We inspect drains and small sewers with our own crews, and we fix our own kit, so every hour on the repair bench is our money. I want a small tethered camera crawler that drives through pipes from 100 mm bore upwards and shows the crew what lies straight ahead in the dark. We'd build about 200 a year, and I'd like parts and assembly to come to around 1,800 euros each. The crew lowers it into small chambers by hand, so keep it under 310 mm long without the tether and under 2.3 kg. It should clear 12 mm of grit under the body and cover at least 10 m a minute. It has to go straight again when it starts to climb one side of the pipe.

The reel and tether exist already. The tether brings 48 V and ends in an M12 x 1 X-coded plug with eight contacts and a 15 mm locking ring. Plan on 20 W when driving. There's 150 m on the reel and I'd like to use all of it in a straight, wet pipe, where it drags about 0.08 N per metre. When a crawler jams we haul it out backwards, with up to 500 N, and at other times someone will push down on that same hitch with 150 N.

It works under sewage, in air up to 40 °C when it's out, so IP68, and the closed body must pass a leak test at 1 bar inside. Tyres and outer seals wear out fast in grit, so a wheel has to come off without opening the dry part. I'd also like to know that one is leaking before the water reaches the electronics.

---

**Standing in a 100 mm bore**

The smallest pipe sets the cross-section, so I start there. A wheel in a round pipe stands on a sloping wall. With 66 mm tyres touching 26 mm either side of the middle, the contact lies √(50² − 26²) = 42.7 mm below the pipe's axis, and the axles 9.7 mm below it. The wall slopes 31° there. A body 44 mm wide, with its top 70.5 mm above the floor, then keeps 16.5 mm from the wall at its bevelled upper edges. Its underside is 13.5 mm above a flat floor, which covers the 12 mm of grit.

Pull comes from weight. I expect about 2.0 kg, or 19.6 N. The slope raises the force on the treads to 19.6 / cos 31° = 23 N. At a friction of 0.42, my assumption for wet rubber on a dirty pipe, that gives 9.6 N. The full tether needs 150 × 0.08 = 12 N. Grip is short, so I won't save weight where it is cheap to keep.

**Two motors, four wheels**

One motor for all four wheels would be cheapest, but it can't correct a crawler that climbs the wall. One motor per wheel could, but four of the 22 mm gearmotors I want, each 60.7 mm long, make a row of 243 mm, more than the whole body. I take one motor per side and couple the two wheels of that side. Different speeds left and right steer it back.

The motors are too long to lie across a 44 mm body, so they lie lengthwise, back to back, each turning its nearer axle through bought mitre gears. Motors, brackets and pinions need 163 mm between the axles, plus room for the leads.

The second axle could be driven by a toothed belt or by a row of gears. A belt has fewer pieces but needs a tensioner behind a sealed plate, and at the motor's peak it would pull 0.76 N m / 11 mm = 69 N in a pocket under 5 mm deep. I choose nine spur gears of module 1 with 22 teeth, 4 mm wide. Eight spacings of 22 mm give a wheelbase of 176 mm, 13 mm more than the motors need, and the odd number of gears turns both wheels the same way. At 69 N a tooth sees roughly 69 / (4 × 1 × 0.33) = 52 MPa, little for case-hardened 16MnCr5. The seven idlers a side run on 684 ball bearings, which keeps losses down.

For the 12 N pull each side needs 12 × 0.033 / 2 = 0.20 N m at the treads. With gears, seals and rolling I estimate 0.32 N m at the driven axle. The motor gives 0.4 N m, or 0.38 after the mitre gears. At 60 rpm the tyre covers 0.207 m/s.

**A body that can be opened**

The housing is milled from 6061-T6 bar and anodised. At 200 a year a die casting would have to pay off its tool, and the bearing seats and seal grooves would still need milling. The width adds up from the inside: a 22.8 mm motor channel, two 2.6 mm walls, two gear pockets 4.58 mm deep and two side plates of 3.42 mm make 44 mm.

The side plates are 304 stainless, laser-cut, with milled seats. In aluminium the pair would weigh about 0.3 kg less and cost 1.4 N of pull. They are bedded in barrier paste, since aluminium touching stainless steel corrodes in sewage. The 4 mm cover is aluminium. Both sides share every piece, turned half round, which serves the price.

**Keeping sewage out at four turning axles**

Each axle is hardened 420 stainless, ground to 7.97 mm. Its inner end runs in a 684 bearing in the housing's middle web, its outer end in a flanged plastic bush in the side plate. The tread's contact is only 6 mm outboard of the bush's middle.

A single lip seal toward the water holds outside pressure, but pressure from inside lifts it, so it would fail the leak test. I put two seals in series: a sprung 8 x 14 x 3 mm lip outside, rated 3 bar, and behind it a four-lobed X-ring that holds both ways. The X-ring is 1.78 mm thick in a gap of 1.565 mm, a squeeze of 12%. Both sit in a turned 303 carrier pressed into the side plate, with an O-ring under its flange and a circlip outside.

The body runs with 0.5 bar of nitrogen, filled through a tyre-type valve in the front wall. A pressure sensor on the board shows a leak while gas is still going out. Every screw that enters the housing from outside ends in a blind hole.

**Wheels, hitch and plug**

Each nitrile tyre is clamped between two aluminium hub halves by three M3 screws. The wheel sits on a 6 mm hexagon and is held by one M3 screw. With the wheel off, the lip seal is within reach from outside.

The hitch is a bent strap of annealed 316 with a 7 mm eye, 41 mm behind the body. It is 1.9 mm thick at eye and edges. A strap of 1.9 mm throughout would see 150 × 33 / 13.2 = 375 MPa at the bend under the 150 N push, above the yield of 220. A rib underneath keeps the sheet's full 3.42 mm and brings the worst section to about 150 MPa. Under 500 N the leg sees 500 × 12.55 / 40.9 = 153 MPa across its screw holes. Prying loads each of the two M4 screws with about 730 N.

The M12 socket has a hexagon flange in a hexagon pocket, so tightening the plug can't turn it. A turned aluminium guard holds it in and shields the plug. A lock screw in the guard bears on the plug's ring.

**Eyes, power and wires**

A tilting camera head would add joints, seals and cost, and the crew only needs the view ahead. A fixed 12 mm camera sits in a square pocket, which keeps the picture level. Two 1 W LEDs flank it. Lens and lamps have separate panes, and a foam ring keeps stray light off the lens.

One control board lies under the cover. It turns 48 V into 24 V for the motors and 8 V for the lamps. Motors take 12 W, lamps 2.4 W and the 5 V rail 0.9 W, which leaves nearly 5 W for converter losses. Five latching plugs join it to socket, motors, camera and lamps. The motor leads drop through a window in the board, between the two motors and away from the gears.

**Putting it together**

Inner bearings and idler pins go into the housing first. The motors follow from above on their brackets, screwed through the wall from the gear pocket. Axles, gears and finished side plates go on from the sides, then camera and socket from the ends, then board and cover. After the leak test the wheels go on last, so they come off first.

**Check**

- 100 mm bore: met. Beside the tyres, the hub screws come closest, 3.6 mm from the wall.
- Length: met, 278.5 mm against 310.
- Mass: met on estimate, about 2.0 kg of the 2.3 allowed.
- Clearance: met on new tyres, 13.5 mm for 12 mm of grit; they must be changed before 1.5 mm of tread has worn off.
- Speed: 12.4 m a minute at rated motor speed; to be tested under load.
- Straightening up in the pipe: to be tested.
- 150 m in a wet pipe: missed. 9.6 N of grip pulls about 120 m, and the friction itself is to be tested. In wide pipes the treads stand nearly flat, and 19.6 × 0.42 = 8.2 N pulls only about 100 m. Before release the tyres need a grippier compound or tread that stays above 12 / 19.6 = 0.61 on a wet, dirty pipe; it may wear faster, and whether it hauls the full tether must still be checked, since weight and drag are estimates. The model still has the present tyres, without that grippier compound or tread.
- 500 N and 150 N on the hitch: met one at a time, 153 and 150 MPa nominal against 220. Both at once would reach about 300 in the leg and bend it.
- IP68 and 1 bar inside: to be tested on every unit. For IP68 I still need the depth and duration from you.
- 20 W, and the picture in the dark: to be tested.
- Tether plug: met, the guard's 16.5 mm mouth takes the 15 mm ring.
- 40 °C air: to be tested, after long driving.
- Wheel off without opening the body: met, one screw.
- Leak warning: provided by fill and sensor; to be tested. It shows a leak from the dry part, not a worn lip seal whose X-ring still holds. That stays open: either the carrier gets a water sensor between its seals, or you tell me that checking the lips at each tyre change is enough. The 0.5 bar also balances only about 5 m of water, so the fill must be set to suit your depth.
- Cost: not costed; parts and assembly must be priced for 200 a year and compared with the 1,800 euros before release. Milling without casting tools, shared sides, bought gearmotors and a fixed camera serve it; fourteen idlers with bearings work against it.

Other trade-offs: there is no brake, only gearbox drag and shorted windings. Changing an X-ring means taking off a side plate, with sealant on ten screws, then a new leak test and fill. The bench hours for this, and for a tyre or lip seal, have yet to be timed. The rigid body is meant for straight runs; I claim nothing for bends.

design.py (build123d, millimetres) builds the pieces and their assembly, and ends with product, the parts list, where each made piece names the folder of its shop programs. Its other words: bodies: what moves as one, the first standing still; joins: how the copies of a body hold; joints: a tree, each at 0 in the pose drawn; couples: gears, screws, belts and cables; rolls: how it runs on the floor; cables: drawn only; order: each copy with the way it comes from, and how far; show: about six seconds of the product at work; along: threaded on before the wire is fixed; yearly: how many are made in a year; spec: the ratings, loads, sizes and flows of such a product; drives: what moves each axis. Part 1 of 2:

FILE: design.py
"""Mini pipe inspection crawler for 100 mm pipe. +x is forward, the right side looks toward -y."""

import math

from build123d import *


# ---------------------------------------------------------------- screws
PITCH = {2: 0.4, 2.5: 0.45, 3: 0.5, 4: 0.7, 8: 1}
CLEARANCE = {2.5: 2.9, 3: 3.4, 4: 4.5}
COUNTERSINK = {2.5: 5.7, 3: 6.9}  # for ISO 10642 heads
RUN_OUT = 2  # pitches of drilled hole under a blind thread
TINY, SMALL, MEDIUM, LARGE = 2, 2.5, 3, 4  # M2 to M4; every screw goes in with threadlocking sealant, which keeps water out of its thread
SMALL_THREAD_DEPTH = 5.3
LEAD_IN = 0.3

# ---------------------------------------------------------------- body
LENGTH, WIDTH = 221, 44
UNDERSIDE_Z, SEAM_Z = 13.5, 66.5
CORNER_CHAMFER, SEAM_CHAMFER = 1, 0.3
END_X = LENGTH / 2
WHEELBASE, AXLE_Z = 176, 33
AXLE_X = WHEELBASE / 2

COVER_T = 4
COVER_BEVEL, COVER_BEVEL_ANGLE = 4.5, 30
COVER_SCREW_PITCH, COVER_SCREW_Y = 54, 18.5
CORNER_SCREW_X, CORNER_SCREW_Y = 107, 17
COVER_BORE_D, COVER_BORE_DEPTH = 5.4, 2.5
COVER_SCREWS = [(k * COVER_SCREW_PITCH, s * COVER_SCREW_Y) for s in (-1, 1) for k in (-1, 0, 1)]
COVER_SCREWS += [(k * CORNER_SCREW_X, s * CORNER_SCREW_Y) for s in (-1, 1) for k in (-1, 1)]

ROOM_L, ROOM_W, ROOM_R = 194, 26, 6.5  # room under the cover
LEDGE_Z = 55  # the control board lies here
WELL_Z = 45.5  # floor under camera and socket
CHANNEL_L, CHANNEL_W, CHANNEL_Z = 165, 22.8, 21  # motor channel
BOARD_ROOM_L = (ROOM_L + CHANNEL_L) / 2  # the ledges stop short at the front, so the board goes in one way only
BOARD_ROOM_X = (BOARD_ROOM_L - ROOM_L) / 2
CORD, GROOVE_W, GROOVE_DEPTH, GROOVE_LAND = 1.5, 2, 1.15, 1.2  # face groove for a 1.5 mm O-ring
GROOVE_OFFSET = GROOVE_LAND + GROOVE_W / 2

PLATE_L, PLATE_H, PLATE_T = LENGTH - 2 * CORNER_CHAMFER, 42, 3.42
PLATE_Z = UNDERSIDE_Z + PLATE_H / 2
PLATE_RISE = PLATE_Z - AXLE_Z  # the plate's middle above the axles
PLATE_SCREW_PITCH, PLATE_SCREW_ROWS = 45, 35
PLATE_SCREWS = [(k * PLATE_SCREW_PITCH, PLATE_RISE + s * PLATE_SCREW_ROWS / 2) for s in (-1, 1) for k in range(-2, 3)]
PLATE_BORE_D, PLATE_BORE_DEPTH, PLATE_THREAD_DEPTH = 5.5, 2.6, 4
PLATE_BORE_CHAMFER, PLATE_CHAMFER = 0.4, 0.15
REBATE_GAP = 0.15  # the steel plate is bedded on the anodised rebate in barrier paste
PLATE_Y = WIDTH / 2 - PLATE_T
THIN_CORD, THIN_GROOVE_W, THIN_GROOVE_DEPTH = 1, 1.3, 0.75  # face groove for a 1 mm O-ring
SIDE_GROOVE_LAND = 0.5  # between that groove and the gear pocket

# ---------------------------------------------------------------- gear train
MODULE, PRESSURE_ANGLE, BACKLASH = 1, 20, 0.08
GEAR_TEETH, GEAR_W, GEAR_BORE, GEAR_FLAT = 22, 4, 10, 4.2  # the flat is measured from the axis
GEAR_D, GLUE_GAP = MODULE * (GEAR_TEETH + 2), 0.08
GEAR_SPACING = MODULE * GEAR_TEETH
IDLER_XS = [AXLE_X - k * GEAR_SPACING for k in range(1, WHEELBASE // GEAR_SPACING)]
POCKET_Y, POCKET_H = 14, 24.8
SIDE_GROOVE_H = POCKET_H + 2 * SIDE_GROOVE_LAND + THIN_GROOVE_W  # across the groove's middle line
GEAR_Y = POCKET_Y + 0.3
END_FLOAT = 0.15  # of the axles

BEARING = (4, 9, 4)  # 684: bore, outside, width; in the web, the motor brackets and the idlers
BEARING_SEAT = BEARING[1] + 0.02  # the thin outer rings are bonded in retaining compound, which leaves the balls their play; the journals are a push fit
PIN_D, PIN_PRESS, PIN_PLAY, PIN_COLLAR_D = BEARING[0], 0.03, 0.01, 5.2
PIN_FOOT_L, PIN_JOURNAL_L, IDLER_SHIM_T = 2.5, 6.1, 0.2  # collar and shim hold the inner ring, so the gear touches neither wall
PIN_SOCKET_DEPTH, PIN_HOLE_CHAMFER = 2.5, 0.15
PIN_SOCKET_D, PIN_SLOT_L, PIN_FREE_D = PIN_D + 0.03, 4.8, 4.2  # the end pins locate the plate in a hole and a slot; the others stand free

MITRE_TEETH, MITRE_FACE, MITRE_HUB_D = 18, 3.2, 11
MITRE_BACK, MITRE_MOUNT = 10, 13.5  # back face and hub end, from the apex
MITRE_BORE, MITRE_FLAT = 6, 2.5  # of the gear on the axle
BAY_D, WEB_Y = 22, 4.5  # bay of the mitre gear, and the web between left and right
INNER_BEARING_Y = WEB_Y - BEARING[2]
WEB_HOLE_D = 7.5

AXLE_D, AXLE_PLAY, AXLE_END_Y = 8, 0.03, 32.5
BUSH_D, BUSH_L, BUSH_FLANGE_D, BUSH_FLANGE_T = 10, 4, 15, 1  # takes the wheel's load, and the thrust from the axle gear's face
BUSH_PRESS, BUSH_PROUD = 0.03, 0.2
BUSH_BORE = AXLE_D + 0.08  # as delivered; it closes to 8 E10 when the bush is pressed in
BUSH_RECESS_D, BUSH_RECESS_DEPTH = BUSH_FLANGE_D + 0.3, BUSH_FLANGE_T - BUSH_PROUD

# Each axle has two seals with grease between them: a sprung lip toward the water, and behind it an X-ring that holds pressure either way
SEAL_D, SEAL_W, SEAL_LIP, SEAL_GRIP = 14, 3, 1.8, 0.1  # the lip's edge is measured from the seal's back
X_CORD, X_LOBE_R, X_WAIST = 1.78, 0.3, 1.35
X_GROOVE_D, X_GROOVE_W, X_GROOVE_Z = 11.1, 2, BUSH_L - BUSH_PROUD  # it begins where the bush ends
SHOULDER_D, SHOULDER_T = 8.3, 0.8  # stands between the two seals and backs both
SEAL_Z, SEAL_SEAT_DEPTH = X_GROOVE_Z + X_GROOVE_W + SHOULDER_T, SEAL_W + 0.1

# The carrier is pressed into the side plate up to its flange, which shuts an O-ring's gland; a circlip outside keeps it there
CARRIER_D, CARRIER_PRESS, CARRIER_NOSE_D, CARRIER_L = 17, 0.04, 16.9, SEAL_Z + SEAL_SEAT_DEPTH
CARRIER_FLANGE_D, CARRIER_FLANGE_T, CARRIER_FLANGE_PLAY = 21.5, 0.8, 0.2
CARRIER_GLAND_D, CARRIER_SEAT_CHAMFER = CARRIER_D + 2 * THIN_GROOVE_W, 0.15
CLIP_T, CLIP_B, CLIP_LUG, CLIP_LUG_W, CLIP_GAP, CLIP_HOLE_D = 1, 2.3, 3.8, 3.4, 3.3, 1.7  # DIN 471 17 x 1
CLIP_GROOVE_D, CLIP_GROOVE_W = 16.2, 1.1
CLIP_SEAT_D, CLIP_SEAT_Z = 24.5, 3.25  # spot-faced, so that the clip's play doesn't depend on the sheet's thickness
CLIP_GROOVE_Z = CLIP_SEAT_Z - (CLIP_GROOVE_W - CLIP_T) / 2

AXLE_STEP_D, AXLE_STEP_L, AXLE_COLLAR_D = 5.2, 1, 12
HEX, HEX_Y, HEX_PLAY, HEX_R, HEX_CHAMFER = 6, 28.7, 0.05, 0.38, 0.5  # the wheel sits on a hexagon, which the seals pass without touching
NOSE_D, RAMP_ANGLE = 7, 25  # a ramp leads the seals from the nose onto the journal
RAMP_Y = HEX_Y - (AXLE_D - AXLE_PLAY - NOSE_D) / 2 / math.tan(math.radians(RAMP_ANGLE))
AXLE_THREAD_DEPTH = 8
RELIEF_D, RELIEF_W = 4.8, 1  # round groove at the collar, for the quench and the grinding wheel
FLAT_GAP, FLAT_R = 0.3, 0.76  # flats end this far from the collar's faces, in a radius

# ---------------------------------------------------------------- motors
BRACKET_T, BRACKET_PLAY, MOTOR_BOSS_PLAY = 7, 0.2, 0.1
SHIM_D, SHIM_T = 6, 0.3  # sets the mesh of the mitre gears
MOTOR_D, MOTOR_X = 22, AXLE_X - MITRE_MOUNT - SHIM_T - BRACKET_T  # planetary gearmotor; x of its front face
GEARBOX_L, CAN_L, ENCODER_L, ENCODER_D = 21.7, 32, 7, 20
MOTOR_BOSS_D, MOTOR_BOSS_H, MOTOR_PCD, MOTOR_THREAD_DEPTH = 12, 2, 17, 4
SHAFT_D, SHAFT_L, SHAFT_FLAT, SHAFT_FLAT_L = 4, 12, 1.5, 8
MOTOR_REAR_X = MOTOR_X - GEARBOX_L - CAN_L - ENCODER_L
MOTOR_LEAD_Z = AXLE_Z + 5
MOTOR_RPM, MOTOR_RATED, MOTOR_PEAK = 60, 0.4, 0.8
MITRE_EFFICIENCY = 0.95
BOSS_SEAT_DEPTH = MOTOR_BOSS_H + 0.2
BRACKET_X = MOTOR_X + BRACKET_T / 2
BRACKET_SCREW_Z, BRACKET_THREAD_DEPTH = 7.5, 6.2

# ---------------------------------------------------------------- wheels
TYRE_D, TYRE_W, TYRE_Y = 2 * AXLE_Z, 13.5, 23.5
TREAD_W, CROWN_R, TYRE_FACE_D = 2.5, 30, 40
SLOTS, SLOT_W, SLOT_DEPTH, SLOT_END_DEPTH = 30, 2.3, 3.3, 2
TYRE_PINCH, TYRE_STRETCH = 0.25, 0.7  # the web is squeezed from each side, and stretched over the hub
TYRE_SEAT_PLAY = 0.3
DISC_D, DISC_T = 35.5, 2.5
DISC_RECESS_D, DISC_RECESS_DEPTH, DISC_RECESS_CHAMFER = 11, 3.5, 0.5
DISC_Y = TYRE_Y + TYRE_W
HUB_SCREWS, HUB_PCD, HUB_THREAD_DEPTH = 3, 22.5, 6.5
HUB_L, BARREL_D = TYRE_W - DISC_T, 29  # inner hub
NEST_D, NEST_DEPTH = 17.8, 5.3  # the carrier reaches into the hub; the gap is packed with grease against silt
PILOT_D, PILOT_L, PILOT_PLAY = 14, DISC_Y - DISC_T - AXLE_END_Y, 0.04
KEY_D, KEY_PCD = 5, 30  # the tyre's three keys
FRONT_TURN = 91
REAR_TURN = FRONT_TURN + 5 * 360 / GEAR_TEETH

# ---------------------------------------------------------------- rear end
SOCKET_Z = 52.5
GUARD_D, GUARD_L, GUARD_COLLAR_L = 23, 13.5, 4.7
GUARD_NECK_D, GUARD_BLEND = 21.2, 1
GUARD_FLANGE, GUARD_FLANGE_T, GUARD_FLANGE_R = 26, 2, 3
GUARD_SCREW_PITCH = 21
GUARD_MOUTH_D, GUARD_PILOT_L, GUARD_PILOT_PLAY = 16.5, 5, 0.1  # the mouth takes the 15 mm ring of an M12 cable plug
LOCK_SCREW_AT, LOCK_SCREW_L = 7, 5  # its tip locks that ring; with no plug in, it stops short of the socket's thread
SOCKET_D, SOCKET_MATE = 16, 12  # M12 x 1, X-coded, with pins (IEC 61076-2-109)
SOCKET_HEX, SOCKET_FLANGE_D, SOCKET_FLANGE_T = 22, 24.6, 3  # hexagon flange with turned corners
SOCKET_HEX_PLAY = 0.1  # a hexagon pocket in the housing takes the plug's torque, and the guard holds the flange on its floor
SOCKET_CORE, SOCKET_FLOOR, SOCKET_TAIL, SOCKET_CUP = 8.5, 5.5, 7, 3
CONTACT_D, CONTACT_L, CONTACT_R, PAIR_ANGLE = 0.6, 5.5, 2.45, 34  # four pairs
SOCKET_BORE, SOCKET_GLAND_D, SOCKET_GLAND_FLOOR = 16.3, 20.2, SOCKET_FLANGE_T + GROOVE_DEPTH  # an O-ring lies behind the flange

TOW_L, TOW_W, TOW_EDGE_T, TOW_Z, TOW_R = 47, 22, 1.9, 33.5, 5
TOW_EYE_D, TOW_EYE_AT = 7, 41
TOW_T, TOW_RIB_W, TOW_RIB_L = 3.42, 12.5, 33  # the strap is thinned at its eye and edges, and keeps the sheet's thickness in a rib underneath
TOW_BAND_W, TOW_COVE_R = 9.5, 2.3  # the thinned bands end in round run-outs and meet the rib in a cove
TOW_LEG, TOW_BEND_R = 20, 4.5  # leg on the rear face, bedded in barrier paste
TOW_ROOT = TOW_BEND_R + TOW_T + 0.1  # just past the bend, along either arm
TOW_FOOT_W, TOW_FOOT_R = 30, 3  # the leg flares to make up for its holes
TOW_SCREW_DROP, TOW_SCREW_Y, TOW_THREAD_DEPTH = 13.5, 8, 7.8

# ---------------------------------------------------------------- front end
CAMERA_Z = 50
BEZEL, BEZEL_T, BEZEL_R, BEZEL_PLAY, BEZEL_SCREW_PITCH, BEZEL_THREAD_DEPTH = 30, 3, 4, 0.1, 23, 5.8
BEZEL_X, BEZEL_RING_D = END_X - BEZEL_T, 25
LENS_GLASS_D, LAMP_GLASS_D, GLASS_T, GLASS_GAP, GLASS_LEDGE = 9, 7, 2, 0.1, 0.8  # lens and lamps have a pane each, with metal between them
LED_Y = 9
WINDOWS = [(LENS_GLASS_D, [(0, 0)]), (LAMP_GLASS_D, [(-LED_Y, 0), (LED_Y, 0)])]
HOOD_D, HOOD_T, HOOD_SET = 11, 3, 2.2  # foam ring that shuts the lamps' light off from the lens: free and squeezed
PAD_T, PAD_SET = 0.5, 0.4  # insulating thermal pad behind the lamp board: free and squeezed
BOARD_T = 1.6
LAMP_X = BEZEL_X - HOOD_SET - BOARD_T
LAMP_SEAT_X = LAMP_X - PAD_SET
LAMP_ROOM_D, LAMP_BOARD_D, LAMP_HOLE_D = 23.4, 23, 7.5
LAMP_WAY_W, LAMP_WAY_H, LAMP_LEAD_Y, LAMP_LEAD_Z = 5, 11.2, 0.7, 8.7  # a notch above the camera passes the lamp's plug
LAMP_SCREW_R, LAMP_SCREW_ANGLES, LAMP_SCREW_HOLE_D, LAMP_THREAD_DEPTH = 9.1, (120, 300), 2.2, 4
CAMERA_W, CAMERA_L, CAMERA_R, CAMERA_PLAY = 12, 11, 2.2, 0.1
CAMERA_X, POCKET_R = LAMP_SEAT_X - 0.3, 2.1
LENS_D, LENS_L = 7, 4.6
VALVE_Z, VALVE_THREAD, VALVE_L, VALVE_THREAD_DEPTH = 24, 8, 6, 7.5  # for the nitrogen fill of 0.5 bar
VALVE_FLANGE_D, VALVE_FLANGE_T, VALVE_HEX, VALVE_HEX_H = 12, 1, 10, 3.5
STEM_D, STEM_PITCH, STEM_TOP = 7.7, 0.794, 12.5  # tyre valve thread 8V1 (ISO 4570)
CORE_D, CORE_PIN_D, POPPET_Z, POPPET_T = 5, 2, 4, 1
CAP_D, CAP_L, CAP_DEPTH = 9.5, 8.5, 7
VALVE_RECESS_D, VALVE_RECESS_DEPTH, AIR_WAY_D = 16, 9, 4  # the recess takes a socket spanner or a screw-on chuck
VALVE_GLAND_D, VALVE_GLAND_DEPTH = 10.6, 0.8

# ---------------------------------------------------------------- electrics
BOARD_L, BOARD_W, BOARD_R, BOARD_X = 158, 25.4, 1.5, -3
BOARD_WINDOW, BOARD_HOLE_D, BOARD_SCREW_Y = 12, 2.7, 8.6
BOARD_TOP = LEDGE_Z + BOARD_T
PLUG_PITCH, HEADER_DEPTH, HEADER_H, PLUG_OUT, PLUG_IN = 1.25, 4.05, 4.25, 2.5, 3  # JST GH, side entry
CONTACT_Z = 2
TETHER_MOUTH_X, MOTOR_MOUTH_X, CAMERA_MOUTH_X, LAMP_MOUTH_X, LAMP_MOUTH_Y = -80.5, 10.5, 74.5, 61, 5
TETHER_WAYS, MOTOR_WAYS, CAMERA_WAYS, LAMP_WAYS = 8, 6, 3, 2
WIRE_D = 0.9
DESICCANT, DESICCANT_X = (30, 16, 3.5), 38

UP = (Align.CENTER, Align.CENTER, Align.MIN)
DOWN = (Align.CENTER, Align.CENTER, Align.MAX)
UNDERSIDE = Rot(180, 0, 0)
SIDE_PLANES = (Plane.XZ, Plane.XZ.rotated((0, 0, 180)))
FRONT, REAR = Plane.YZ, Plane.YZ.rotated((0, 0, 180))


def tap_drill(size):
    return size - PITCH[size]


def drill_depth(size, thread_depth):
    return thread_depth + RUN_OUT * PITCH[size]


def tapped_hole(size, depth):
    """A blind thread and its drilled run-out, at the current locations."""
    Cylinder(size / 2, depth, align=DOWN, mode=Mode.SUBTRACT)
    Cylinder(tap_drill(size) / 2, drill_depth(size, depth), align=DOWN, mode=Mode.SUBTRACT)


def lead_in(diameter, size=LEAD_IN):
    """A 45 degree chamfer at the mouth of a bore, at the current locations."""
    Cone(diameter / 2 - 3 * size, diameter / 2 + size, 4 * size, align=DOWN, mode=Mode.SUBTRACT)


def square(pitch):
    return [(a * pitch / 2, b * pitch / 2) for a in (-1, 1) for b in (-1, 1)]


def polar(radius, degrees):
    return radius * math.cos(math.radians(degrees)), radius * math.sin(math.radians(degrees))


LAMP_SCREWS = [polar(LAMP_SCREW_R, angle) for angle in LAMP_SCREW_ANGLES]
SOCKET_CONTACTS = [polar(CONTACT_R, pair + s * PAIR_ANGLE / 2) for pair in (180, 270, 90, 0) for s in (-1, 1)]


def turned(points):
    """The solid of a half section, given as (radius, z)."""
    with BuildPart() as solid:
        with BuildSketch(Plane.XZ):
            with BuildLine():
                Polyline(*points, close=True)
            make_face()
        revolve(axis=Axis.Z)
    return solid.part


def d_bore(diameter, flat):
    with BuildSketch() as bore:
        Circle(diameter / 2)
        with Locations((flat, 0)):
            Rectangle(diameter, diameter, align=(Align.MIN, Align.CENTER), mode=Mode.SUBTRACT)
    return bore.sketch


def hexagon_socket(top, across_flats, depth):
    with BuildSketch(Plane.XY.offset(top)) as socket:
        RegularPolygon(across_flats / 2, 6, major_radius=False)
    extrude(socket.sketch, amount=-depth, mode=Mode.SUBTRACT)


def half_tooth(teeth, radius):
    """Half the angle, in degrees, of an involute tooth at that radius."""
    pitch_r, alpha = MODULE * teeth / 2, math.radians(PRESSURE_ANGLE)
    there = math.acos(min(1, pitch_r * math.cos(alpha) / radius))
    return math.degrees((math.pi * MODULE / 2 - BACKLASH) / (2 * pitch_r) + math.tan(alpha) - alpha - math.tan(there) + there)


def toothed(teeth, flank):
    """A gear's outline with a tooth on +x; flank is (radius, half angle) from root to tip."""
    with BuildSketch() as outline:
        with BuildLine():
            for k in range(teeth):
                middle, step = k * 360 / teeth, 360 / teeth
                rising = [polar(r, middle - a) for r, a in flank]
                falling = [polar(r, middle + a) for r, a in flank]
                for side in (rising, falling):
                    Line(side[0], side[1])
                    ThreePointArc(*side[1:])
                ThreePointArc(rising[-1], polar(flank[-1][0], middle), falling[-1])
                ThreePointArc(falling[0], polar(flank[0][0], middle + step / 2), polar(flank[0][0], middle + step - flank[0][1]))
        make_face()
    return outline.sketch


def flank_radii(teeth):
    pitch_r = MODULE * teeth / 2
    return pitch_r - 1.25 * MODULE, pitch_r * math.cos(math.radians(PRESSURE_ANGLE)), pitch_r + 0.1 * MODULE, pitch_r + MODULE


def spur_outline():
    return toothed(GEAR_TEETH, [(r, half_tooth(GEAR_TEETH, r)) for r in flank_radii(GEAR_TEETH)])


# ================================================================ made pieces
def make_housing():
    with BuildPart() as housing:
        with Locations((0, 0, UNDERSIDE_Z)):
            Box(LENGTH, WIDTH, SEAM_Z - UNDERSIDE_Z, align=UP)
        chamfer(housing.edges().filter_by(Axis.Z), CORNER_CHAMFER)
        chamfer(housing.edges().filter_by(Plane.XY), SEAM_CHAMFER)

        # from above: board room, end wells, motor channel, seal groove, cover screws
        for x, length, width, floor in ((BOARD_ROOM_X, BOARD_ROOM_L, ROOM_W, LEDGE_Z), (0, ROOM_L, CHANNEL_W, WELL_Z), (0, CHANNEL_L, CHANNEL_W, CHANNEL_Z)):
            with BuildSketch(Plane.XY.offset(floor)), Locations((x, 0)):
                RectangleRounded(length, width, ROOM_R)
            extrude(amount=SEAM_Z - floor, mode=Mode.SUBTRACT)
        with BuildSketch(Plane.XY.offset(SEAM_Z)):
            for grow, mode in ((GROOVE_LAND + GROOVE_W, Mode.ADD), (GROOVE_LAND, Mode.SUBTRACT)):
                RectangleRounded(ROOM_L + 2 * grow, ROOM_W + 2 * grow, ROOM_R + grow, mode=mode)
        extrude(amount=-GROOVE_DEPTH, mode=Mode.SUBTRACT)
        with Locations(*[(x, y, SEAM_Z) for x, y in COVER_SCREWS]):
            tapped_hole(SMALL, SMALL_THREAD_DEPTH)

        # from each side: rebate, gear pocket, seal groove, bays, bearing seats, pin and screw holes
        for side in SIDE_PLANES:
            with Locations(side.offset(PLATE_Y)), Locations((0, PLATE_Z)):
                Box(LENGTH, PLATE_H + 2 * REBATE_GAP, WIDTH / 2, align=UP, mode=Mode.SUBTRACT)
            with BuildSketch(side.offset(POCKET_Y)):
                with Locations((0, AXLE_Z)):
                    SlotCenterToCenter(WHEELBASE, POCKET_H)
            extrude(amount=PLATE_Y - POCKET_Y, mode=Mode.SUBTRACT)
            with BuildSketch(side.offset(PLATE_Y)):
                with Locations((0, AXLE_Z)):
                    SlotCenterToCenter(WHEELBASE, SIDE_GROOVE_H + THIN_GROOVE_W)
                    SlotCenterToCenter(WHEELBASE, SIDE_GROOVE_H - THIN_GROOVE_W, mode=Mode.SUBTRACT)
            extrude(amount=-THIN_GROOVE_DEPTH, mode=Mode.SUBTRACT)
            with Locations(side.offset(POCKET_Y)):
                with Locations((-AXLE_X, AXLE_Z), (AXLE_X, AXLE_Z)):
                    Hole(BAY_D / 2, POCKET_Y - WEB_Y)
                    Hole(BEARING_SEAT / 2, POCKET_Y - INNER_BEARING_Y)
                    Hole(WEB_HOLE_D / 2, POCKET_Y)
                    with Locations((0, 0, WEB_Y - POCKET_Y)):
                        lead_in(BEARING[1])
                with Locations(*[(x, AXLE_Z) for x in IDLER_XS]):
                    Hole(PIN_D / 2, POCKET_Y - CHANNEL_W / 2)
                    lead_in(PIN_D, PIN_HOLE_CHAMFER)
                with Locations((BRACKET_X, AXLE_Z - BRACKET_SCREW_Z), (BRACKET_X, AXLE_Z + BRACKET_SCREW_Z)):
                    CounterSinkHole(CLEARANCE[MEDIUM] / 2, COUNTERSINK[MEDIUM] / 2, POCKET_Y - CHANNEL_W / 2, 90)
            with Locations(side.offset(PLATE_Y)), Locations(*[(x, AXLE_Z + z) for x, z in PLATE_SCREWS]):
                tapped_hole(SMALL, PLATE_THREAD_DEPTH)

        # from the front: bezel recess and its seal groove, lamp room, camera pocket, way for the lamp's plug, fill valve
        with BuildSketch(FRONT.offset(END_X)), Locations((0, CAMERA_Z)):
            RectangleRounded(BEZEL + 2 * BEZEL_PLAY, BEZEL + 2 * BEZEL_PLAY, BEZEL_R + BEZEL_PLAY)
        extrude(amount=-BEZEL_T, mode=Mode.SUBTRACT)
        with BuildSketch(FRONT.offset(BEZEL_X)), Locations((0, CAMERA_Z)):
            Circle(BEZEL_RING_D / 2 + THIN_GROOVE_W)
            Circle(BEZEL_RING_D / 2, mode=Mode.SUBTRACT)
        extrude(amount=-THIN_GROOVE_DEPTH, mode=Mode.SUBTRACT)
        with Locations(FRONT.offset(BEZEL_X)), Locations((0, CAMERA_Z)):
            Hole(LAMP_ROOM_D / 2, BEZEL_X - LAMP_SEAT_X)
            with Locations(*square(BEZEL_SCREW_PITCH)):
                tapped_hole(SMALL, BEZEL_THREAD_DEPTH)
        with Locations(FRONT.offset(LAMP_SEAT_X)), Locations((0, CAMERA_Z)), Locations(*LAMP_SCREWS):
            tapped_hole(TINY, LAMP_THREAD_DEPTH)
        for grow, depth, taper in ((0, LAMP_SEAT_X - CAMERA_X + CAMERA_L, 0), (LEAD_IN, LEAD_IN, 45)):
            with BuildSketch(FRONT.offset(LAMP_SEAT_X)), Locations((0, CAMERA_Z)):
                RectangleRounded(CAMERA_W + CAMERA_PLAY + 2 * grow, CAMERA_W + CAMERA_PLAY + 2 * grow, POCKET_R + grow)
            extrude(amount=-depth, taper=taper, mode=Mode.SUBTRACT)
        with BuildSketch(FRONT.offset(LAMP_SEAT_X)), Locations((0, CAMERA_Z + LAMP_WAY_H / 2)):
            RectangleRounded(LAMP_WAY_W, LAMP_WAY_H, POCKET_R)
        extrude(amount=ROOM_L / 2 - LAMP_SEAT_X, mode=Mode.SUBTRACT)
        with Locations(FRONT.offset(END_X)), Locations((0, VALVE_Z)):
            Hole(VALVE_RECESS_D / 2, VALVE_RECESS_DEPTH)
            Hole(VALVE_GLAND_D / 2, VALVE_RECESS_DEPTH + VALVE_GLAND_DEPTH)
            Hole(AIR_WAY_D / 2, END_X - CHANNEL_L / 2 + 1)
            lead_in(VALVE_RECESS_D)
            with Locations((0, 0, -VALVE_RECESS_DEPTH)):
                tapped_hole(VALVE_THREAD, VALVE_THREAD_DEPTH)

        # from the rear: the socket's hexagon pocket, gland and bore; guard and tow bar screws
        for grow, depth, taper in ((0, SOCKET_FLANGE_T, 0), (LEAD_IN, LEAD_IN, 45)):
            with BuildSketch(REAR.offset(END_X)) as pocket, Locations((0, SOCKET_Z)):
                RegularPolygon((SOCKET_HEX + SOCKET_HEX_PLAY) / 2 + grow, 6, major_radius=False)
                fillet(pocket.vertices(), POCKET_R + grow)
            extrude(amount=-depth, taper=taper, mode=Mode.SUBTRACT)
        with Locations(REAR.offset(END_X)):
            with Locations((0, SOCKET_Z)):
                Hole(SOCKET_GLAND_D / 2, SOCKET_GLAND_FLOOR)
                Hole(SOCKET_BORE / 2, END_X - ROOM_L / 2 + 2)
                with Locations(*square(GUARD_SCREW_PITCH)):
                    tapped_hole(SMALL, SMALL_THREAD_DEPTH)
            with Locations((-TOW_SCREW_Y, TOW_Z - TOW_SCREW_DROP), (TOW_SCREW_Y, TOW_Z - TOW_SCREW_DROP)):
                tapped_hole(LARGE, TOW_THREAD_DEPTH)
    return housing.part


def make_cover():
    with BuildPart() as cover:
        Box(LENGTH, WIDTH, COVER_T, align=UP)
        chamfer(cover.edges().filter_by(Axis.Z), CORNER_CHAMFER)
        chamfer(cover.edges().group_by(Axis.Z)[0], SEAM_CHAMFER)
        drop = COVER_BEVEL * math.tan(math.radians(COVER_BEVEL_ANGLE))
        for plane, half, across, down in ((Plane.YZ, WIDTH / 2, COVER_BEVEL, drop), (Plane.XZ, END_X, CORNER_CHAMFER, CORNER_CHAMFER)):
            with BuildSketch(plane):
                Polygon((half, COVER_T), (half - across, COVER_T), (half, COVER_T - down), align=None)
                mirror(about=Plane.YZ)
            extrude(amount=END_X, both=True, mode=Mode.SUBTRACT)  # long bevels clear the pipe's crown; the ends are chamfered
        with Locations(*[(x, y, COVER_T) for x, y in COVER_SCREWS]):
            CounterBoreHole(CLEARANCE[SMALL] / 2, COVER_BORE_D / 2, COVER_BORE_DEPTH)
    return cover.part


def make_side_plate():
    """The inner face lies on z = 0, the axles on the x axis."""
    with BuildPart() as plate:
        with BuildSketch():
            with Locations((0, PLATE_RISE)):
                Rectangle(PLATE_L, PLATE_H)
        extrude(amount=PLATE_T)
        chamfer(plate.edges().group_by(Axis.Z)[-1], PLATE_CHAMFER)
        with Locations(*[(x, y, PLATE_T) for x, y in PLATE_SCREWS]):
            CounterBoreHole(CLEARANCE[SMALL] / 2, PLATE_BORE_D / 2, PLATE_BORE_DEPTH)
            lead_in(PLATE_BORE_D, PLATE_BORE_CHAMFER)
        with Locations((-AXLE_X, 0), (AXLE_X, 0)):  # for each carrier: seat, flange recess, O-ring gland and the circlip's spot face
            Hole(CARRIER_D / 2)
            Hole((CARRIER_FLANGE_D + CARRIER_FLANGE_PLAY) / 2, CARRIER_FLANGE_T)
            Hole(CARRIER_GLAND_D / 2, CARRIER_FLANGE_T + THIN_GROOVE_DEPTH)
            with Locations((0, 0, CARRIER_FLANGE_T + THIN_GROOVE_DEPTH)), Locations(UNDERSIDE):
                lead_in(CARRIER_D, CARRIER_SEAT_CHAMFER)
            with Locations((0, 0, CLIP_SEAT_Z)):
                Cylinder(CLIP_SEAT_D / 2, PLATE_T, align=UP, mode=Mode.SUBTRACT)
        with BuildSketch():  # sockets for the idler pins
            with Locations((IDLER_XS[0], 0)):
                Circle(PIN_SOCKET_D / 2)
            with Locations(*[(x, 0) for x in IDLER_XS[1:-1]]):
                Circle(PIN_FREE_D / 2)
            with Locations((IDLER_XS[-1], 0)):
                SlotOverall(PIN_SLOT_L, PIN_SOCKET_D)
        extrude(amount=PIN_SOCKET_DEPTH, mode=Mode.SUBTRACT)
        chamfer(plate.edges(Select.LAST).group_by(Axis.Z)[0], PIN_HOLE_CHAMFER)
    return plate.part


def make_bearing_carrier():
    """X-ring and bush go in from the flange's side, the lip seal from the wheel's."""
    with BuildPart() as carrier:
        Cylinder(CARRIER_NOSE_D / 2, CARRIER_L, align=UP)
        Cylinder((CARRIER_D + CARRIER_PRESS) / 2, CLIP_GROOVE_Z, align=UP)
        Cylinder(CARRIER_FLANGE_D / 2, CARRIER_FLANGE_T, align=UP)
        with Locations((0, 0, CARRIER_L)):
            CounterBoreHole(SHOULDER_D / 2, SEAL_D / 2, SEAL_SEAT_DEPTH)
        chamfer(carrier.edges().filter_by(GeomType.CIRCLE).group_by(Axis.Z)[-1], LEAD_IN)
        with BuildSketch(Plane.XY.offset(CLIP_GROOVE_Z)):
            Circle(CARRIER_FLANGE_D / 2)
            Circle(CLIP_GROOVE_D / 2, mode=Mode.SUBTRACT)
        extrude(amount=CLIP_GROOVE_W, mode=Mode.SUBTRACT)
        with Locations((0, 0, X_GROOVE_Z)):
            Cylinder(X_GROOVE_D / 2, X_GROOVE_W, align=UP, mode=Mode.SUBTRACT)
        Hole(BUSH_D / 2, X_GROOVE_Z)
        Hole(BUSH_RECESS_D / 2, BUSH_RECESS_DEPTH)
        with Locations((0, 0, BUSH_RECESS_DEPTH)), Locations(UNDERSIDE):
            lead_in(BUSH_D)
    return carrier.part


AXLE_STEPS = [  # diameter, and where it ends, from the robot's middle
    (BEARING[0], WEB_Y + END_FLOAT),
    (AXLE_STEP_D, WEB_Y + AXLE_STEP_L),
    (MITRE_BORE - AXLE_PLAY, MITRE_MOUNT),
    (AXLE_COLLAR_D, GEAR_Y),
    (GEAR_BORE - GLUE_GAP, GEAR_Y + GEAR_W - 0.1),
    (AXLE_D - AXLE_PLAY, RAMP_Y),
    (NOSE_D, AXLE_END_Y),
]
AXLE_FLATS = [  # distance from the axis, from, to: for mitre gear and spur gear; each runs out past one end of its seat
    (MITRE_FLAT - AXLE_PLAY, WEB_Y - 1, MITRE_MOUNT - FLAT_GAP),
    (GEAR_FLAT - GLUE_GAP / 2, GEAR_Y - FLAT_GAP, PLATE_Y + 1),
]


def make_axle():
    """z is the distance from the robot's middle."""
    with BuildPart() as axle:
        start = INNER_BEARING_Y
        for diameter, end in AXLE_STEPS:
            with Locations((0, 0, start)):
                Cylinder(diameter / 2, end - start, align=UP)
            start = end
        with Locations((0, 0, RAMP_Y)):
            Cone((AXLE_D - AXLE_PLAY) / 2, NOSE_D / 2, HEX_Y - RAMP_Y, align=UP)
        for end, size in ((0, LEAD_IN), (-1, HEX_CHAMFER)):
            chamfer(axle.edges().filter_by(GeomType.CIRCLE).group_by(Axis.Z)[end], size)
        with BuildSketch(Plane.XZ):
            with Locations((RELIEF_D / 2, MITRE_MOUNT)):
                SlotOverall(MITRE_BORE, RELIEF_W, align=(Align.MIN, Align.MAX))
        revolve(axis=Axis.Z, mode=Mode.SUBTRACT)
        with BuildSketch(Plane.XZ):
            for flat, start, end in AXLE_FLATS:
                with Locations((flat, start)):
                    RectangleRounded(AXLE_D, end - start, FLAT_R, align=Align.MIN)
        extrude(amount=AXLE_COLLAR_D, both=True, mode=Mode.SUBTRACT)
        with BuildSketch(Plane.YZ, mode=Mode.PRIVATE) as section:
            with Locations(((HEX - HEX_PLAY) / 2, HEX_Y)):
                RectangleRounded(HEX, AXLE_END_Y - HEX_Y + 1, HEX_R, align=Align.MIN)
        side = extrude(section.sketch, amount=HEX, both=True, mode=Mode.PRIVATE)
        with PolarLocations(0, 6):
            add(side, mode=Mode.SUBTRACT)
        with Locations((0, 0, AXLE_END_Y)):
            tapped_hole(MEDIUM, AXLE_THREAD_DEPTH)
    return axle.part


def make_axle_gear():
    with BuildPart() as gear:
        extrude(spur_outline(), amount=GEAR_W)
        extrude(d_bore(GEAR_BORE, GEAR_FLAT), amount=GEAR_W, mode=Mode.SUBTRACT)
        with Locations(UNDERSIDE):
            lead_in(GEAR_BORE)
    return gear.part


def make_idler_gear():
    with BuildPart() as gear:
        extrude(spur_outline(), amount=GEAR_W)
        with Locations((0, 0, GEAR_W)):
            CounterSinkHole(BEARING_SEAT / 2, BEARING[1] / 2 + LEAD_IN, counter_sink_angle=90)
    return gear.part


PIN_STEPS = [(PIN_D + PIN_PRESS, PIN_FOOT_L), (PIN_COLLAR_D, GEAR_Y - POCKET_Y), (PIN_D - PIN_PLAY, PIN_JOURNAL_L)]


def make_idler_pin():
    """Foot, collar and journal; the foot is pressed in up to the collar, and the journal reaches into the side plate."""
    with BuildPart() as pin:
        start = 0
        for diameter, length in PIN_STEPS:
            with Locations((0, 0, start)):
                Cylinder(diameter / 2, length, align=UP)
            start += length
        rims = pin.edges().filter_by(GeomType.CIRCLE).group_by(Axis.Z)
        chamfer(rims[0] + rims[-1], LEAD_IN)
    return pin.part


def make_motor_bracket():
    """The motor's face lies on z = 0 and its shaft on the z axis; y is up, and the edge at -x is screwed to the wall."""
    with BuildPart() as bracket:
        with Locations((-CHANNEL_W / 2, CHANNEL_Z - AXLE_Z)):
            Box(CHANNEL_W - BRACKET_PLAY, LEDGE_Z - CHANNEL_Z, BRACKET_T, align=Align.MIN)
        chamfer(bracket.edges().filter_by(Axis.Z).group_by(Axis.Y)[0], 2 * LEAD_IN)
        Hole(WEB_HOLE_D / 2)
        Hole((MOTOR_BOSS_D + MOTOR_BOSS_PLAY) / 2, BOSS_SEAT_DEPTH)
        with Locations((0, 0, BRACKET_T)):  # a 684 takes the pinion's side load and thrust
            Cylinder(BEARING_SEAT / 2, BEARING[2], align=DOWN, mode=Mode.SUBTRACT)
            lead_in(BEARING[1])
        with Locations(UNDERSIDE):
            lead_in(MOTOR_BOSS_D + MOTOR_BOSS_PLAY)
        with PolarLocations(MOTOR_PCD / 2, 2, 90):
            Hole(CLEARANCE[SMALL] / 2)
        with Locations(*[Location((-CHANNEL_W / 2, s * BRACKET_SCREW_Z, BRACKET_T / 2), (0, -90, 0)) for s in (-1, 1)]):
            tapped_hole(MEDIUM, BRACKET_THREAD_DEPTH)
        with Locations(*[Location((s * BOARD_SCREW_Y, LEDGE_Z - AXLE_Z, BRACKET_T / 2), (-90, 0, 0)) for s in (-1, 1)]):
            tapped_hole(SMALL, SMALL_THREAD_DEPTH)
    return bracket.part


def make_inner_hub():
    with BuildPart() as hub:
        Cylinder(DISC_D / 2, DISC_T, align=UP)
        Cylinder(BARREL_D / 2, HUB_L, align=UP)
        Hole(NEST_D / 2, NEST_DEPTH)
        with Locations((0, 0, HUB_L)):
            Hole(PILOT_D / 2, PILOT_L + 0.1)
        chamfer(hub.edges().filter_by(GeomType.CIRCLE).group_by(Axis.Z)[-1], LEAD_IN)
        hexagon_socket(HUB_L, HEX, HUB_L)
        with Locations((0, 0, NEST_DEPTH)), Locations(UNDERSIDE):
            lead_in(HEX + 2 * LEAD_IN)
        with Locations((0, 0, HUB_L)):
            with PolarLocations(HUB_PCD / 2, HUB_SCREWS):
                tapped_hole(MEDIUM, HUB_THREAD_DEPTH)
            with PolarLocations(KEY_PCD / 2, HUB_SCREWS, 180):
                Hole(KEY_D / 2, HUB_L - DISC_T)
    return hub.part


def make_hub_disc():
    """The outer face lies on z = 0; the wheel screw draws the pilot against the axle's end."""
    with BuildPart() as disc:
        Cylinder(DISC_D / 2, DISC_T, align=DOWN)
        Cylinder((PILOT_D - PILOT_PLAY) / 2, DISC_T + PILOT_L, align=DOWN)
        rims = disc.edges().filter_by(GeomType.CIRCLE).group_by(Axis.Z)
        chamfer(rims[0] + rims[-1], LEAD_IN)
        CounterBoreHole(CLEARANCE[MEDIUM] / 2, DISC_RECESS_D / 2, DISC_RECESS_DEPTH)
        lead_in(DISC_RECESS_D, DISC_RECESS_CHAMFER)
        with PolarLocations(HUB_PCD / 2, HUB_SCREWS):
            Hole(CLEARANCE[MEDIUM] / 2)
    return disc.part


def make_tyre():
    """The flat inner side lies on z = 0; the crown follows the wall of the pipe."""
    rim, face, web = TYRE_D / 2, TYRE_FACE_D / 2, DISC_T - TYRE_PINCH
    seat, bore = (DISC_D + TYRE_SEAT_PLAY) / 2, (BARREL_D - TYRE_STRETCH) / 2
    with BuildPart() as tyre:
        with BuildSketch(Plane.XZ):
            with BuildLine():
                Polyline((face, TYRE_W), (seat, TYRE_W), (seat, TYRE_W - web), (bore, TYRE_W - web), (bore, web), (seat, web), (seat, 0), (rim, 0), (rim, TREAD_W))
                RadiusArc((rim, TREAD_W), (face, TYRE_W), -CROWN_R)
            make_face()
        revolve(axis=Axis.Z)
        with Locations((0, 0, web)), PolarLocations(KEY_PCD / 2, HUB_SCREWS, 180):
            Cylinder(KEY_D / 2 + TYRE_PINCH / 2, TYRE_W - 2 * web, align=UP)
        with BuildSketch(Plane.XZ, mode=Mode.PRIVATE) as section:
            with BuildLine():
                start, end = (rim - SLOT_DEPTH, TREAD_W / 2), (face - 0.5, TYRE_W - SLOT_END_DEPTH)
                Polyline(end, (face - 0.5, TYRE_W + 1), (rim + 1, TYRE_W + 1), (rim + 1, -1), (rim - SLOT_DEPTH, -1), start)
                RadiusArc(start, end, -CROWN_R)
            make_face()
        slot = extrude(section.sketch, amount=SLOT_W / 2, both=True, mode=Mode.PRIVATE)
        with PolarLocations(0, SLOTS, 180 / SLOTS):
            add(slot, mode=Mode.SUBTRACT)
    return tyre.part


def make_socket_guard():
    """Its bore centres on the socket, and its back holds the socket's flange in the housing."""
    with BuildPart() as guard:
        with BuildSketch():
            RectangleRounded(GUARD_FLANGE, GUARD_FLANGE, GUARD_FLANGE_R)
            with Locations(*square(GUARD_SCREW_PITCH)):
                Circle(CLEARANCE[SMALL] / 2, mode=Mode.SUBTRACT)
        extrude(amount=GUARD_FLANGE_T)
        Cylinder(GUARD_NECK_D / 2, GUARD_L, align=UP)
        fillet([edge for edge in guard.edges().filter_by(GeomType.CIRCLE).filter_by_position(Axis.Z, GUARD_FLANGE_T, GUARD_FLANGE_T) if math.isclose(edge.radius, GUARD_NECK_D / 2)], GUARD_BLEND)
        with Locations((0, 0, GUARD_L)):
            Cylinder(GUARD_D / 2, GUARD_COLLAR_L, align=DOWN)
            CounterBoreHole((SOCKET_D + GUARD_PILOT_PLAY) / 2, GUARD_MOUTH_D / 2, GUARD_L - GUARD_PILOT_L)
        chamfer(guard.edges().filter_by(GeomType.CIRCLE).group_by(Axis.Z)[-1], LEAD_IN)
        with Locations(UNDERSIDE):
            lead_in(SOCKET_D + GUARD_PILOT_PLAY)
        with Locations(Location((0, 0, LOCK_SCREW_AT), (-90, 0, 0))):
            Cylinder(MEDIUM / 2, GUARD_D, align=UP, mode=Mode.SUBTRACT)  # lock screw
    return guard.part


def make_tow_bar():
    """The origin is where the top face would meet the housing's rear face."""
    with BuildPart() as bar:
        with BuildSketch(Plane.XZ) as section:
            Polygon((0, 0), (-TOW_L, 0), (-TOW_L, -TOW_T), (-TOW_T, -TOW_T), (-TOW_T, -TOW_LEG), (0, -TOW_LEG), align=None)
            fillet(section.vertices().sort_by_distance((-TOW_T, -TOW_T, 0))[0], TOW_BEND_R)
            fillet(section.vertices().sort_by_distance((1, 1, 0))[0], TOW_BEND_R + TOW_T)
        extrude(amount=TOW_W / 2, both=True)
        fillet(bar.edges().filter_by(Axis.Z).group_by(Axis.X)[0], TOW_R)
        with BuildSketch(FRONT) as foot:
            with BuildLine():
                flare = TOW_ROOT + (TOW_FOOT_W - TOW_W) / 2
                Polyline((0, -TOW_ROOT), (TOW_W / 2, -TOW_ROOT), (TOW_FOOT_W / 2, -flare), (TOW_FOOT_W / 2, -TOW_LEG), (0, -TOW_LEG))
                mirror(about=Plane.YZ)
            make_face()
            fillet(foot.vertices().group_by(Axis.Y)[0].filter_by(lambda corner: abs(corner.X) > TOW_W / 2), TOW_FOOT_R)
        extrude(amount=-TOW_T, dir=(1, 0, 0))
        with BuildPart(mode=Mode.SUBTRACT) as thinning:
            with BuildSketch(Plane.XY.offset(-TOW_EDGE_T)):
                with Locations(*[(-TOW_ROOT, s * (TOW_RIB_W + TOW_BAND_W) / 2) for s in (-1, 1)]):
                    SlotOverall(2 * TOW_L, TOW_BAND_W, align=(Align.MAX, Align.CENTER))
                with Locations((TOW_RIB_W / 2 - TOW_RIB_L, 0)):
                    Rectangle(TOW_L, TOW_W, align=(Align.MAX, Align.CENTER))
                    Circle(TOW_RIB_W / 2, mode=Mode.SUBTRACT)
            extrude(amount=-TOW_T)
            fillet(thinning.edges().group_by(Axis.Z)[-1].filter_by_position(Axis.X, -TOW_L, 0), TOW_COVE_R)
        with Locations((-TOW_EYE_AT, 0)):
            Hole(TOW_EYE_D / 2)
        with Locations(FRONT), Locations((-TOW_SCREW_Y, -TOW_SCREW_DROP), (TOW_SCREW_Y, -TOW_SCREW_DROP)):
            Hole(CLEARANCE[LARGE] / 2, 2 * TOW_T)
    return bar.part


def make_bezel():
    with BuildPart() as bezel:
        with BuildSketch():
            RectangleRounded(BEZEL, BEZEL, BEZEL_R)
        extrude(amount=BEZEL_T)
        with Locations((0, 0, BEZEL_T)):
            for glass, places in WINDOWS:
                with Locations(*places):
                    CounterBoreHole(glass / 2 - GLASS_LEDGE, glass / 2 + GLASS_GAP, GLASS_T + GLASS_GAP)
            with Locations(*square(BEZEL_SCREW_PITCH)):
                CounterSinkHole(CLEARANCE[SMALL] / 2, COUNTERSINK[SMALL] / 2, counter_sink_angle=90)
    return bezel.part


def make_lens_hood():
    with BuildPart() as hood:
        Cylinder(HOOD_D / 2, HOOD_T, align=UP)
        Hole(LENS_D / 2)
    return hood.part


def make_lamp_pad():
    with BuildPart() as pad:
        with BuildSketch():
            Circle(LAMP_BOARD_D / 2)
            Circle(LAMP_HOLE_D / 2, mode=Mode.SUBTRACT)
            with Locations(*LAMP_SCREWS):
                Circle(LAMP_SCREW_HOLE_D / 2, mode=Mode.SUBTRACT)
            with Locations((0, CAMERA_W / 2)):
                Rectangle(LAMP_WAY_W, LAMP_WAY_H, align=(Align.CENTER, Align.MIN), mode=Mode.SUBTRACT)
        extrude(amount=PAD_T)
    return pad.part


BOARD_SCREWS = [(a * BRACKET_X, b * BOARD_SCREW_Y) for a in (-1, 1) for b in (-1, 1)]


def make_control_board():
    with BuildPart() as board:
        with BuildSketch():
            with Locations((BOARD_X, 0)):
                RectangleRounded(BOARD_L, BOARD_W, BOARD_R)
            RectangleRounded(BOARD_WINDOW, BOARD_WINDOW, BOARD_R, mode=Mode.SUBTRACT)  # the motor leads come up here
            with Locations(*BOARD_SCREWS):
                Circle(BOARD_HOLE_D / 2, mode=Mode.SUBTRACT)
        extrude(amount=BOARD_T)
    return board.part


def make_lamp_board():
    with BuildPart() as board:
        Cylinder(LAMP_BOARD_D / 2, BOARD_T, align=UP)
        Hole(LAMP_HOLE_D / 2)
        with Locations(*LAMP_SCREWS):
            Hole(LAMP_SCREW_HOLE_D / 2)
    return board.part


# ================================================================ bought pieces
KEY_SIZE = {2: 1.5, 2.5: 2, 3: 2.5, 4: 3}


def shank(size, length):
    tip = 0.12 * size
    return [(0, -length), (size / 2 - tip, -length), (size / 2, tip - length)]


def make_cap_screw(size, length):
    head = {2: 3.8, 2.5: 4.5, 3: 5.5}[size] / 2
    with BuildPart() as screw:
        add(turned([*shank(size, length), (size / 2, 0), (head, 0), (head, 0.9 * size), (head - 0.1 * size, size), (0, size)]))
        hexagon_socket(size, KEY_SIZE[size], 0.55 * size)
    return screw.part


def make_button_screw(size, length):
    head, height = 0.95 * size, 0.55 * size
    with BuildPart() as screw:
        with BuildSketch(Plane.XZ):
            with BuildLine():
                Polyline((0.45 * size, height), (0, height), *shank(size, length), (size / 2, 0), (head, 0), (head, 0.15 * height))
                RadiusArc((head, 0.15 * height), (0.45 * size, height), -size)
            make_face()
        revolve(axis=Axis.Z)
        hexagon_socket(height, KEY_SIZE[size] - 0.5, 0.6 * height)
    return screw.part


def make_countersunk_screw(size, length):
    with BuildPart() as screw:
        add(turned([*shank(size, length), (size / 2, -0.62 * size), (1.12 * size, 0), (0, 0)]))
        hexagon_socket(0, KEY_SIZE[size] - 0.5, 0.44 * size)
    return screw.part


def make_bearing_ring(outer):
    bore, outside, width = BEARING
    race = bore + 0.32 * (outside - bore)
    with BuildPart() as ring:
        Cylinder((outside if outer else race) / 2, width, align=UP)
        Hole((race + 0.4 if outer else bore) / 2)
    return ring.part


def make_o_ring(bore, cord):
    with BuildPart() as ring:
        Torus((bore + cord) / 2, cord / 2)
    return ring.part


def make_laid_ring(outline, cord):
    """A round O-ring as it lies in a groove of that outline."""
    path = outline.face().outer_wire()
    with BuildPart() as ring:
        with BuildSketch(Plane(path @ 0, z_dir=path % 0)):
            Circle(cord / 2)
        sweep(path=path)
    return ring.part


def make_shim(thickness):
    with BuildPart() as shim:
        Cylinder(SHIM_D / 2, thickness, align=UP)
        Hole(BEARING[0] / 2 + 0.02)
    return shim.part

def make_axle_bush():
    with BuildPart() as bush:
        Cylinder((BUSH_D + BUSH_PRESS) / 2, BUSH_L, align=UP)
        Cylinder(BUSH_FLANGE_D / 2, BUSH_FLANGE_T, align=UP)
        Hole(BUSH_BORE / 2)
        rims = bush.edges().filter_by(GeomType.CIRCLE).group_by(Axis.Z)
        chamfer([rims[0].sort_by(SortBy.RADIUS)[0], rims[-1].sort_by(SortBy.RADIUS)[-1]], LEAD_IN)
    return bush.part


def make_axle_seal():
    """Its back, at z = 0, lies on the carrier's shoulder; the short sprung lip faces the water, whose pressure shuts it."""
    r, rim, w = AXLE_D / 2, SEAL_D / 2, SEAL_W
    case = [(rim - 0.2, 0), (rim + SEAL_GRIP, 0.4), (rim + SEAL_GRIP, w - 0.4), (rim - 0.2, w), (rim - 0.8, w), (rim - 0.8, 0.8)]
    lip = [(r + 1.1, 0.8), (r + 1.2, w - 0.5), (r + 0.6, w - 0.5), (r - 2 * SEAL_GRIP, SEAL_LIP), (r + 0.3, 0.7), (r + 0.3, 0)]
    with BuildPart() as seal:
        add(turned(case + lip))
        with Locations((0, 0, SEAL_LIP - 0.1)):
            Torus(r + 1.25, 0.3)  # garter spring
    return seal.part


def make_x_ring():
    """As it lies between the journal and the groove's floor."""
    with BuildPart() as ring:
        with BuildSketch(Plane.XZ), Locations(((AXLE_D - AXLE_PLAY + X_GROOVE_D) / 4, 0)):
            Rectangle(X_WAIST, X_WAIST)
            with Locations(*square(X_CORD - 2 * X_LOBE_R)):
                Circle(X_LOBE_R)
        revolve(axis=Axis.Z)
    return ring.part


def make_circlip():
    """As it sits in its groove, with the gap at -y."""
    inner, lug = CLIP_GROOVE_D / 2, (CLIP_GAP + CLIP_LUG_W) / 2
    with BuildPart() as clip:
        with BuildSketch() as flat:
            with Locations((0, 0.2 * CLIP_B)):
                Circle(inner + 0.8 * CLIP_B)  # off centre: the ring thins toward its lugs
            with Locations((-lug, -0.6 * inner), (lug, -0.6 * inner)):
                Rectangle(CLIP_LUG_W, inner + CLIP_LUG, align=(Align.CENTER, Align.MAX))
            Circle(inner + CLIP_LUG, mode=Mode.INTERSECT)
            Circle(inner, mode=Mode.SUBTRACT)
            Rectangle(CLIP_GAP, inner + 2 * CLIP_LUG, align=(Align.CENTER, Align.MAX), mode=Mode.SUBTRACT)
            fillet(flat.vertices(), 0.15 * CLIP_B)
            down = math.sqrt((inner + CLIP_LUG - CLIP_HOLE_D) ** 2 - lug**2)
            with Locations((-lug, -down), (lug, -down)):
                Circle(CLIP_HOLE_D / 2, mode=Mode.SUBTRACT)  # for the pliers
        extrude(amount=CLIP_T)
    return clip.part


def make_mitre_gear(bore, flat):
    """The cone's apex is the origin; the bore's flat lies on +x."""
    pitch_r, lean = MODULE * MITRE_TEETH / 2, math.cos(math.radians(45))
    virtual, toe = MITRE_TEETH / lean, 1 - MITRE_FACE * lean / pitch_r
    heel = [(r * lean, 2 * pitch_r - r * lean, half_tooth(virtual, r) / lean) for r in flank_radii(virtual)]
    (root_r, root_z, _), (tip_r, tip_z, _) = heel[0], heel[-1]
    with BuildPart() as gear:
        for level in (tip_z * toe - 0.1, MITRE_BACK):
            with BuildSketch(Plane.XY.offset(level)):
                add(toothed(MITRE_TEETH, [(r * level / z, a) for r, z, a in heel]))
        loft(ruled=True)
        face_z = root_z * toe + 0.05
        add(turned([(0, face_z), (2 * pitch_r * toe - face_z, face_z), (tip_r * toe + 0.05, tip_z * toe - 0.05), (tip_r + 0.05, tip_z - 0.05), (2 * pitch_r - MITRE_BACK, MITRE_BACK), (0, MITRE_BACK)]), mode=Mode.INTERSECT)
        with Locations((0, 0, MITRE_BACK)):
            Cylinder(MITRE_HUB_D / 2, MITRE_MOUNT - MITRE_BACK, align=UP)
        extrude(d_bore(bore, flat), amount=MITRE_MOUNT, mode=Mode.SUBTRACT)
        with Locations((0, 0, MITRE_MOUNT)):
            lead_in(bore)
    return gear.part


def make_gearbox():
    with BuildPart() as box:
        Cylinder(MOTOR_D / 2, GEARBOX_L, align=DOWN)
        chamfer(box.edges().filter_by(GeomType.CIRCLE), 0.4)
        Cylinder(MOTOR_BOSS_D / 2, MOTOR_BOSS_H, align=UP)
        with PolarLocations(MOTOR_PCD / 2, 4):
            Hole(SMALL / 2, MOTOR_THREAD_DEPTH)
        Hole(SHAFT_D / 2 + 0.05, MOTOR_THREAD_DEPTH)
    return box.part


def make_motor():
    with BuildPart() as motor:
        with Locations((0, 0, -GEARBOX_L)):
            Cylinder(MOTOR_D / 2 - 0.05, CAN_L, align=DOWN)
        fillet(motor.edges().group_by(Axis.Z)[0], 0.7)
        with Locations((0, 0, -GEARBOX_L - CAN_L)):
            Cylinder(ENCODER_D / 2, ENCODER_L, align=DOWN)  # Hall encoder under its cap
    return motor.part


def make_motor_shaft():
    with BuildPart() as shaft:
        with Locations((0, 0, SHAFT_L)):
            Cylinder(SHAFT_D / 2, SHAFT_L + MOTOR_THREAD_DEPTH, align=DOWN)
        chamfer(shaft.edges().group_by(Axis.Z)[-1], LEAD_IN)
        with Locations((SHAFT_FLAT, 0, SHAFT_L)):
            Box(SHAFT_D, SHAFT_D, SHAFT_FLAT_L, align=(Align.MIN, Align.CENTER, Align.MAX), mode=Mode.SUBTRACT)
    return shaft.part


def make_socket_shell():
    with BuildPart() as shell:
        with BuildSketch():
            RegularPolygon(SOCKET_HEX / 2, 6, major_radius=False)
            Circle(SOCKET_FLANGE_D / 2, mode=Mode.INTERSECT)
        extrude(amount=-SOCKET_FLANGE_T)
        with Locations((0, 0, -SOCKET_TAIL)):
            Cylinder(SOCKET_D / 2, SOCKET_TAIL + GUARD_PILOT_L, align=UP)
        Cylinder(SOCKET_MATE / 2, GUARD_L, align=UP)
        chamfer(shell.edges().group_by(Axis.Z)[-1], 0.5)
        Hole(SOCKET_CORE / 2)
        with Locations((0, SOCKET_CORE / 2, SOCKET_FLOOR)):
            Box(0.9, 1.2, GUARD_L - SOCKET_FLOOR - 1, align=UP)  # key
    return shell.part


def make_socket_insert():
    with BuildPart() as insert:
        with Locations((0, 0, -SOCKET_TAIL)):
            Cylinder(SOCKET_CORE / 2, SOCKET_TAIL + SOCKET_FLOOR, align=UP)
        with Locations(*SOCKET_CONTACTS):
            Hole(CONTACT_D / 2)
        with Locations((0, 0, SOCKET_FLOOR)), PolarLocations(0, 2, 45, 180):
            Box(SOCKET_CORE - 1, 0.3, CONTACT_L + 1, align=UP)  # the cross that screens the pairs
    return insert.part


def make_socket_contacts():
    with BuildPart() as contacts:
        with Locations((0, 0, -SOCKET_TAIL)), Locations(*SOCKET_CONTACTS):
            Cylinder(CONTACT_D / 2, SOCKET_TAIL + SOCKET_FLOOR + CONTACT_L, align=UP)
            Cylinder(WIRE_D / 2, SOCKET_CUP, align=DOWN)
    return contacts.part


def make_camera():
    with BuildPart() as camera:
        with BuildSketch():
            RectangleRounded(CAMERA_W, CAMERA_W, CAMERA_R)
        extrude(amount=-CAMERA_L)
        Cylinder(LENS_D / 2, LENS_L, align=UP)
        with Locations((0, 0, LENS_L)):
            CounterSinkHole(1.2, LENS_D / 2 - 0.5, 1.2, 130)
    return camera.part


def make_glass(diameter):
    with BuildPart() as glass:
        Cylinder(diameter / 2, GLASS_T, align=UP)
        chamfer(glass.edges().filter_by(GeomType.CIRCLE), 0.15)
    return glass.part


def make_fill_valve():
    with BuildPart() as valve:
        add(turned([*shank(VALVE_THREAD, VALVE_L), (VALVE_THREAD / 2, 0), (VALVE_FLANGE_D / 2, 0), (VALVE_FLANGE_D / 2, VALVE_FLANGE_T), (0, VALVE_FLANGE_T)]))
        with BuildSketch(Plane.XY.offset(VALVE_FLANGE_T)):
            RegularPolygon(VALVE_HEX / 2, 6, major_radius=False)
        extrude(amount=VALVE_HEX_H)
        Cylinder(STEM_D / 2, STEM_TOP, align=UP)
        chamfer(valve.edges().group_by(Axis.Z)[-1], 0.5)
        with Locations((0, 0, STEM_TOP)):
            Hole(CORE_D / 2, STEM_TOP - POPPET_Z - POPPET_T)
        with Locations((0, 0, -VALVE_L)):
            Hole(AIR_WAY_D / 2, VALVE_L + POPPET_Z)
        with Locations((0, 0, POPPET_Z)):
            Cylinder(CORE_PIN_D / 2, STEM_TOP - POPPET_Z - 0.3, align=UP)
    return valve.part


def make_valve_cap():
    """Its floor, at z = 0, seals on the stem."""
    with BuildPart() as cap:
        with Locations((0, 0, -CAP_DEPTH)):
            Cylinder(CAP_D / 2, CAP_L, align=UP)
        chamfer(cap.edges().group_by(Axis.Z)[-1], 0.5)
        Cylinder(STEM_D / 2, CAP_DEPTH, align=DOWN, mode=Mode.SUBTRACT)
        with PolarLocations(CAP_D / 2 + 0.2, 12):
            Cylinder(0.5, CAP_L, mode=Mode.SUBTRACT)  # flutes for the fingers
    return cap.part


def make_header(ways):
    """It stands on z = 0 with its mouth at x = 0, facing +x."""
    span = (ways - 1) * PLUG_PITCH
    with BuildPart() as header:
        Box(HEADER_DEPTH, span + 4.5, HEADER_H, align=(Align.MAX, Align.CENTER, Align.MIN))
        with Locations((0, 0, CONTACT_Z)):
            Box(2 * PLUG_IN, span + 2.1, 2.7, mode=Mode.SUBTRACT)
        with Locations((-PLUG_IN, 0, CONTACT_Z - 1.35)):
            Box(PLUG_IN, 0.8, 0.4, align=(Align.MIN, Align.CENTER, Align.MIN))  # key
    return header.part
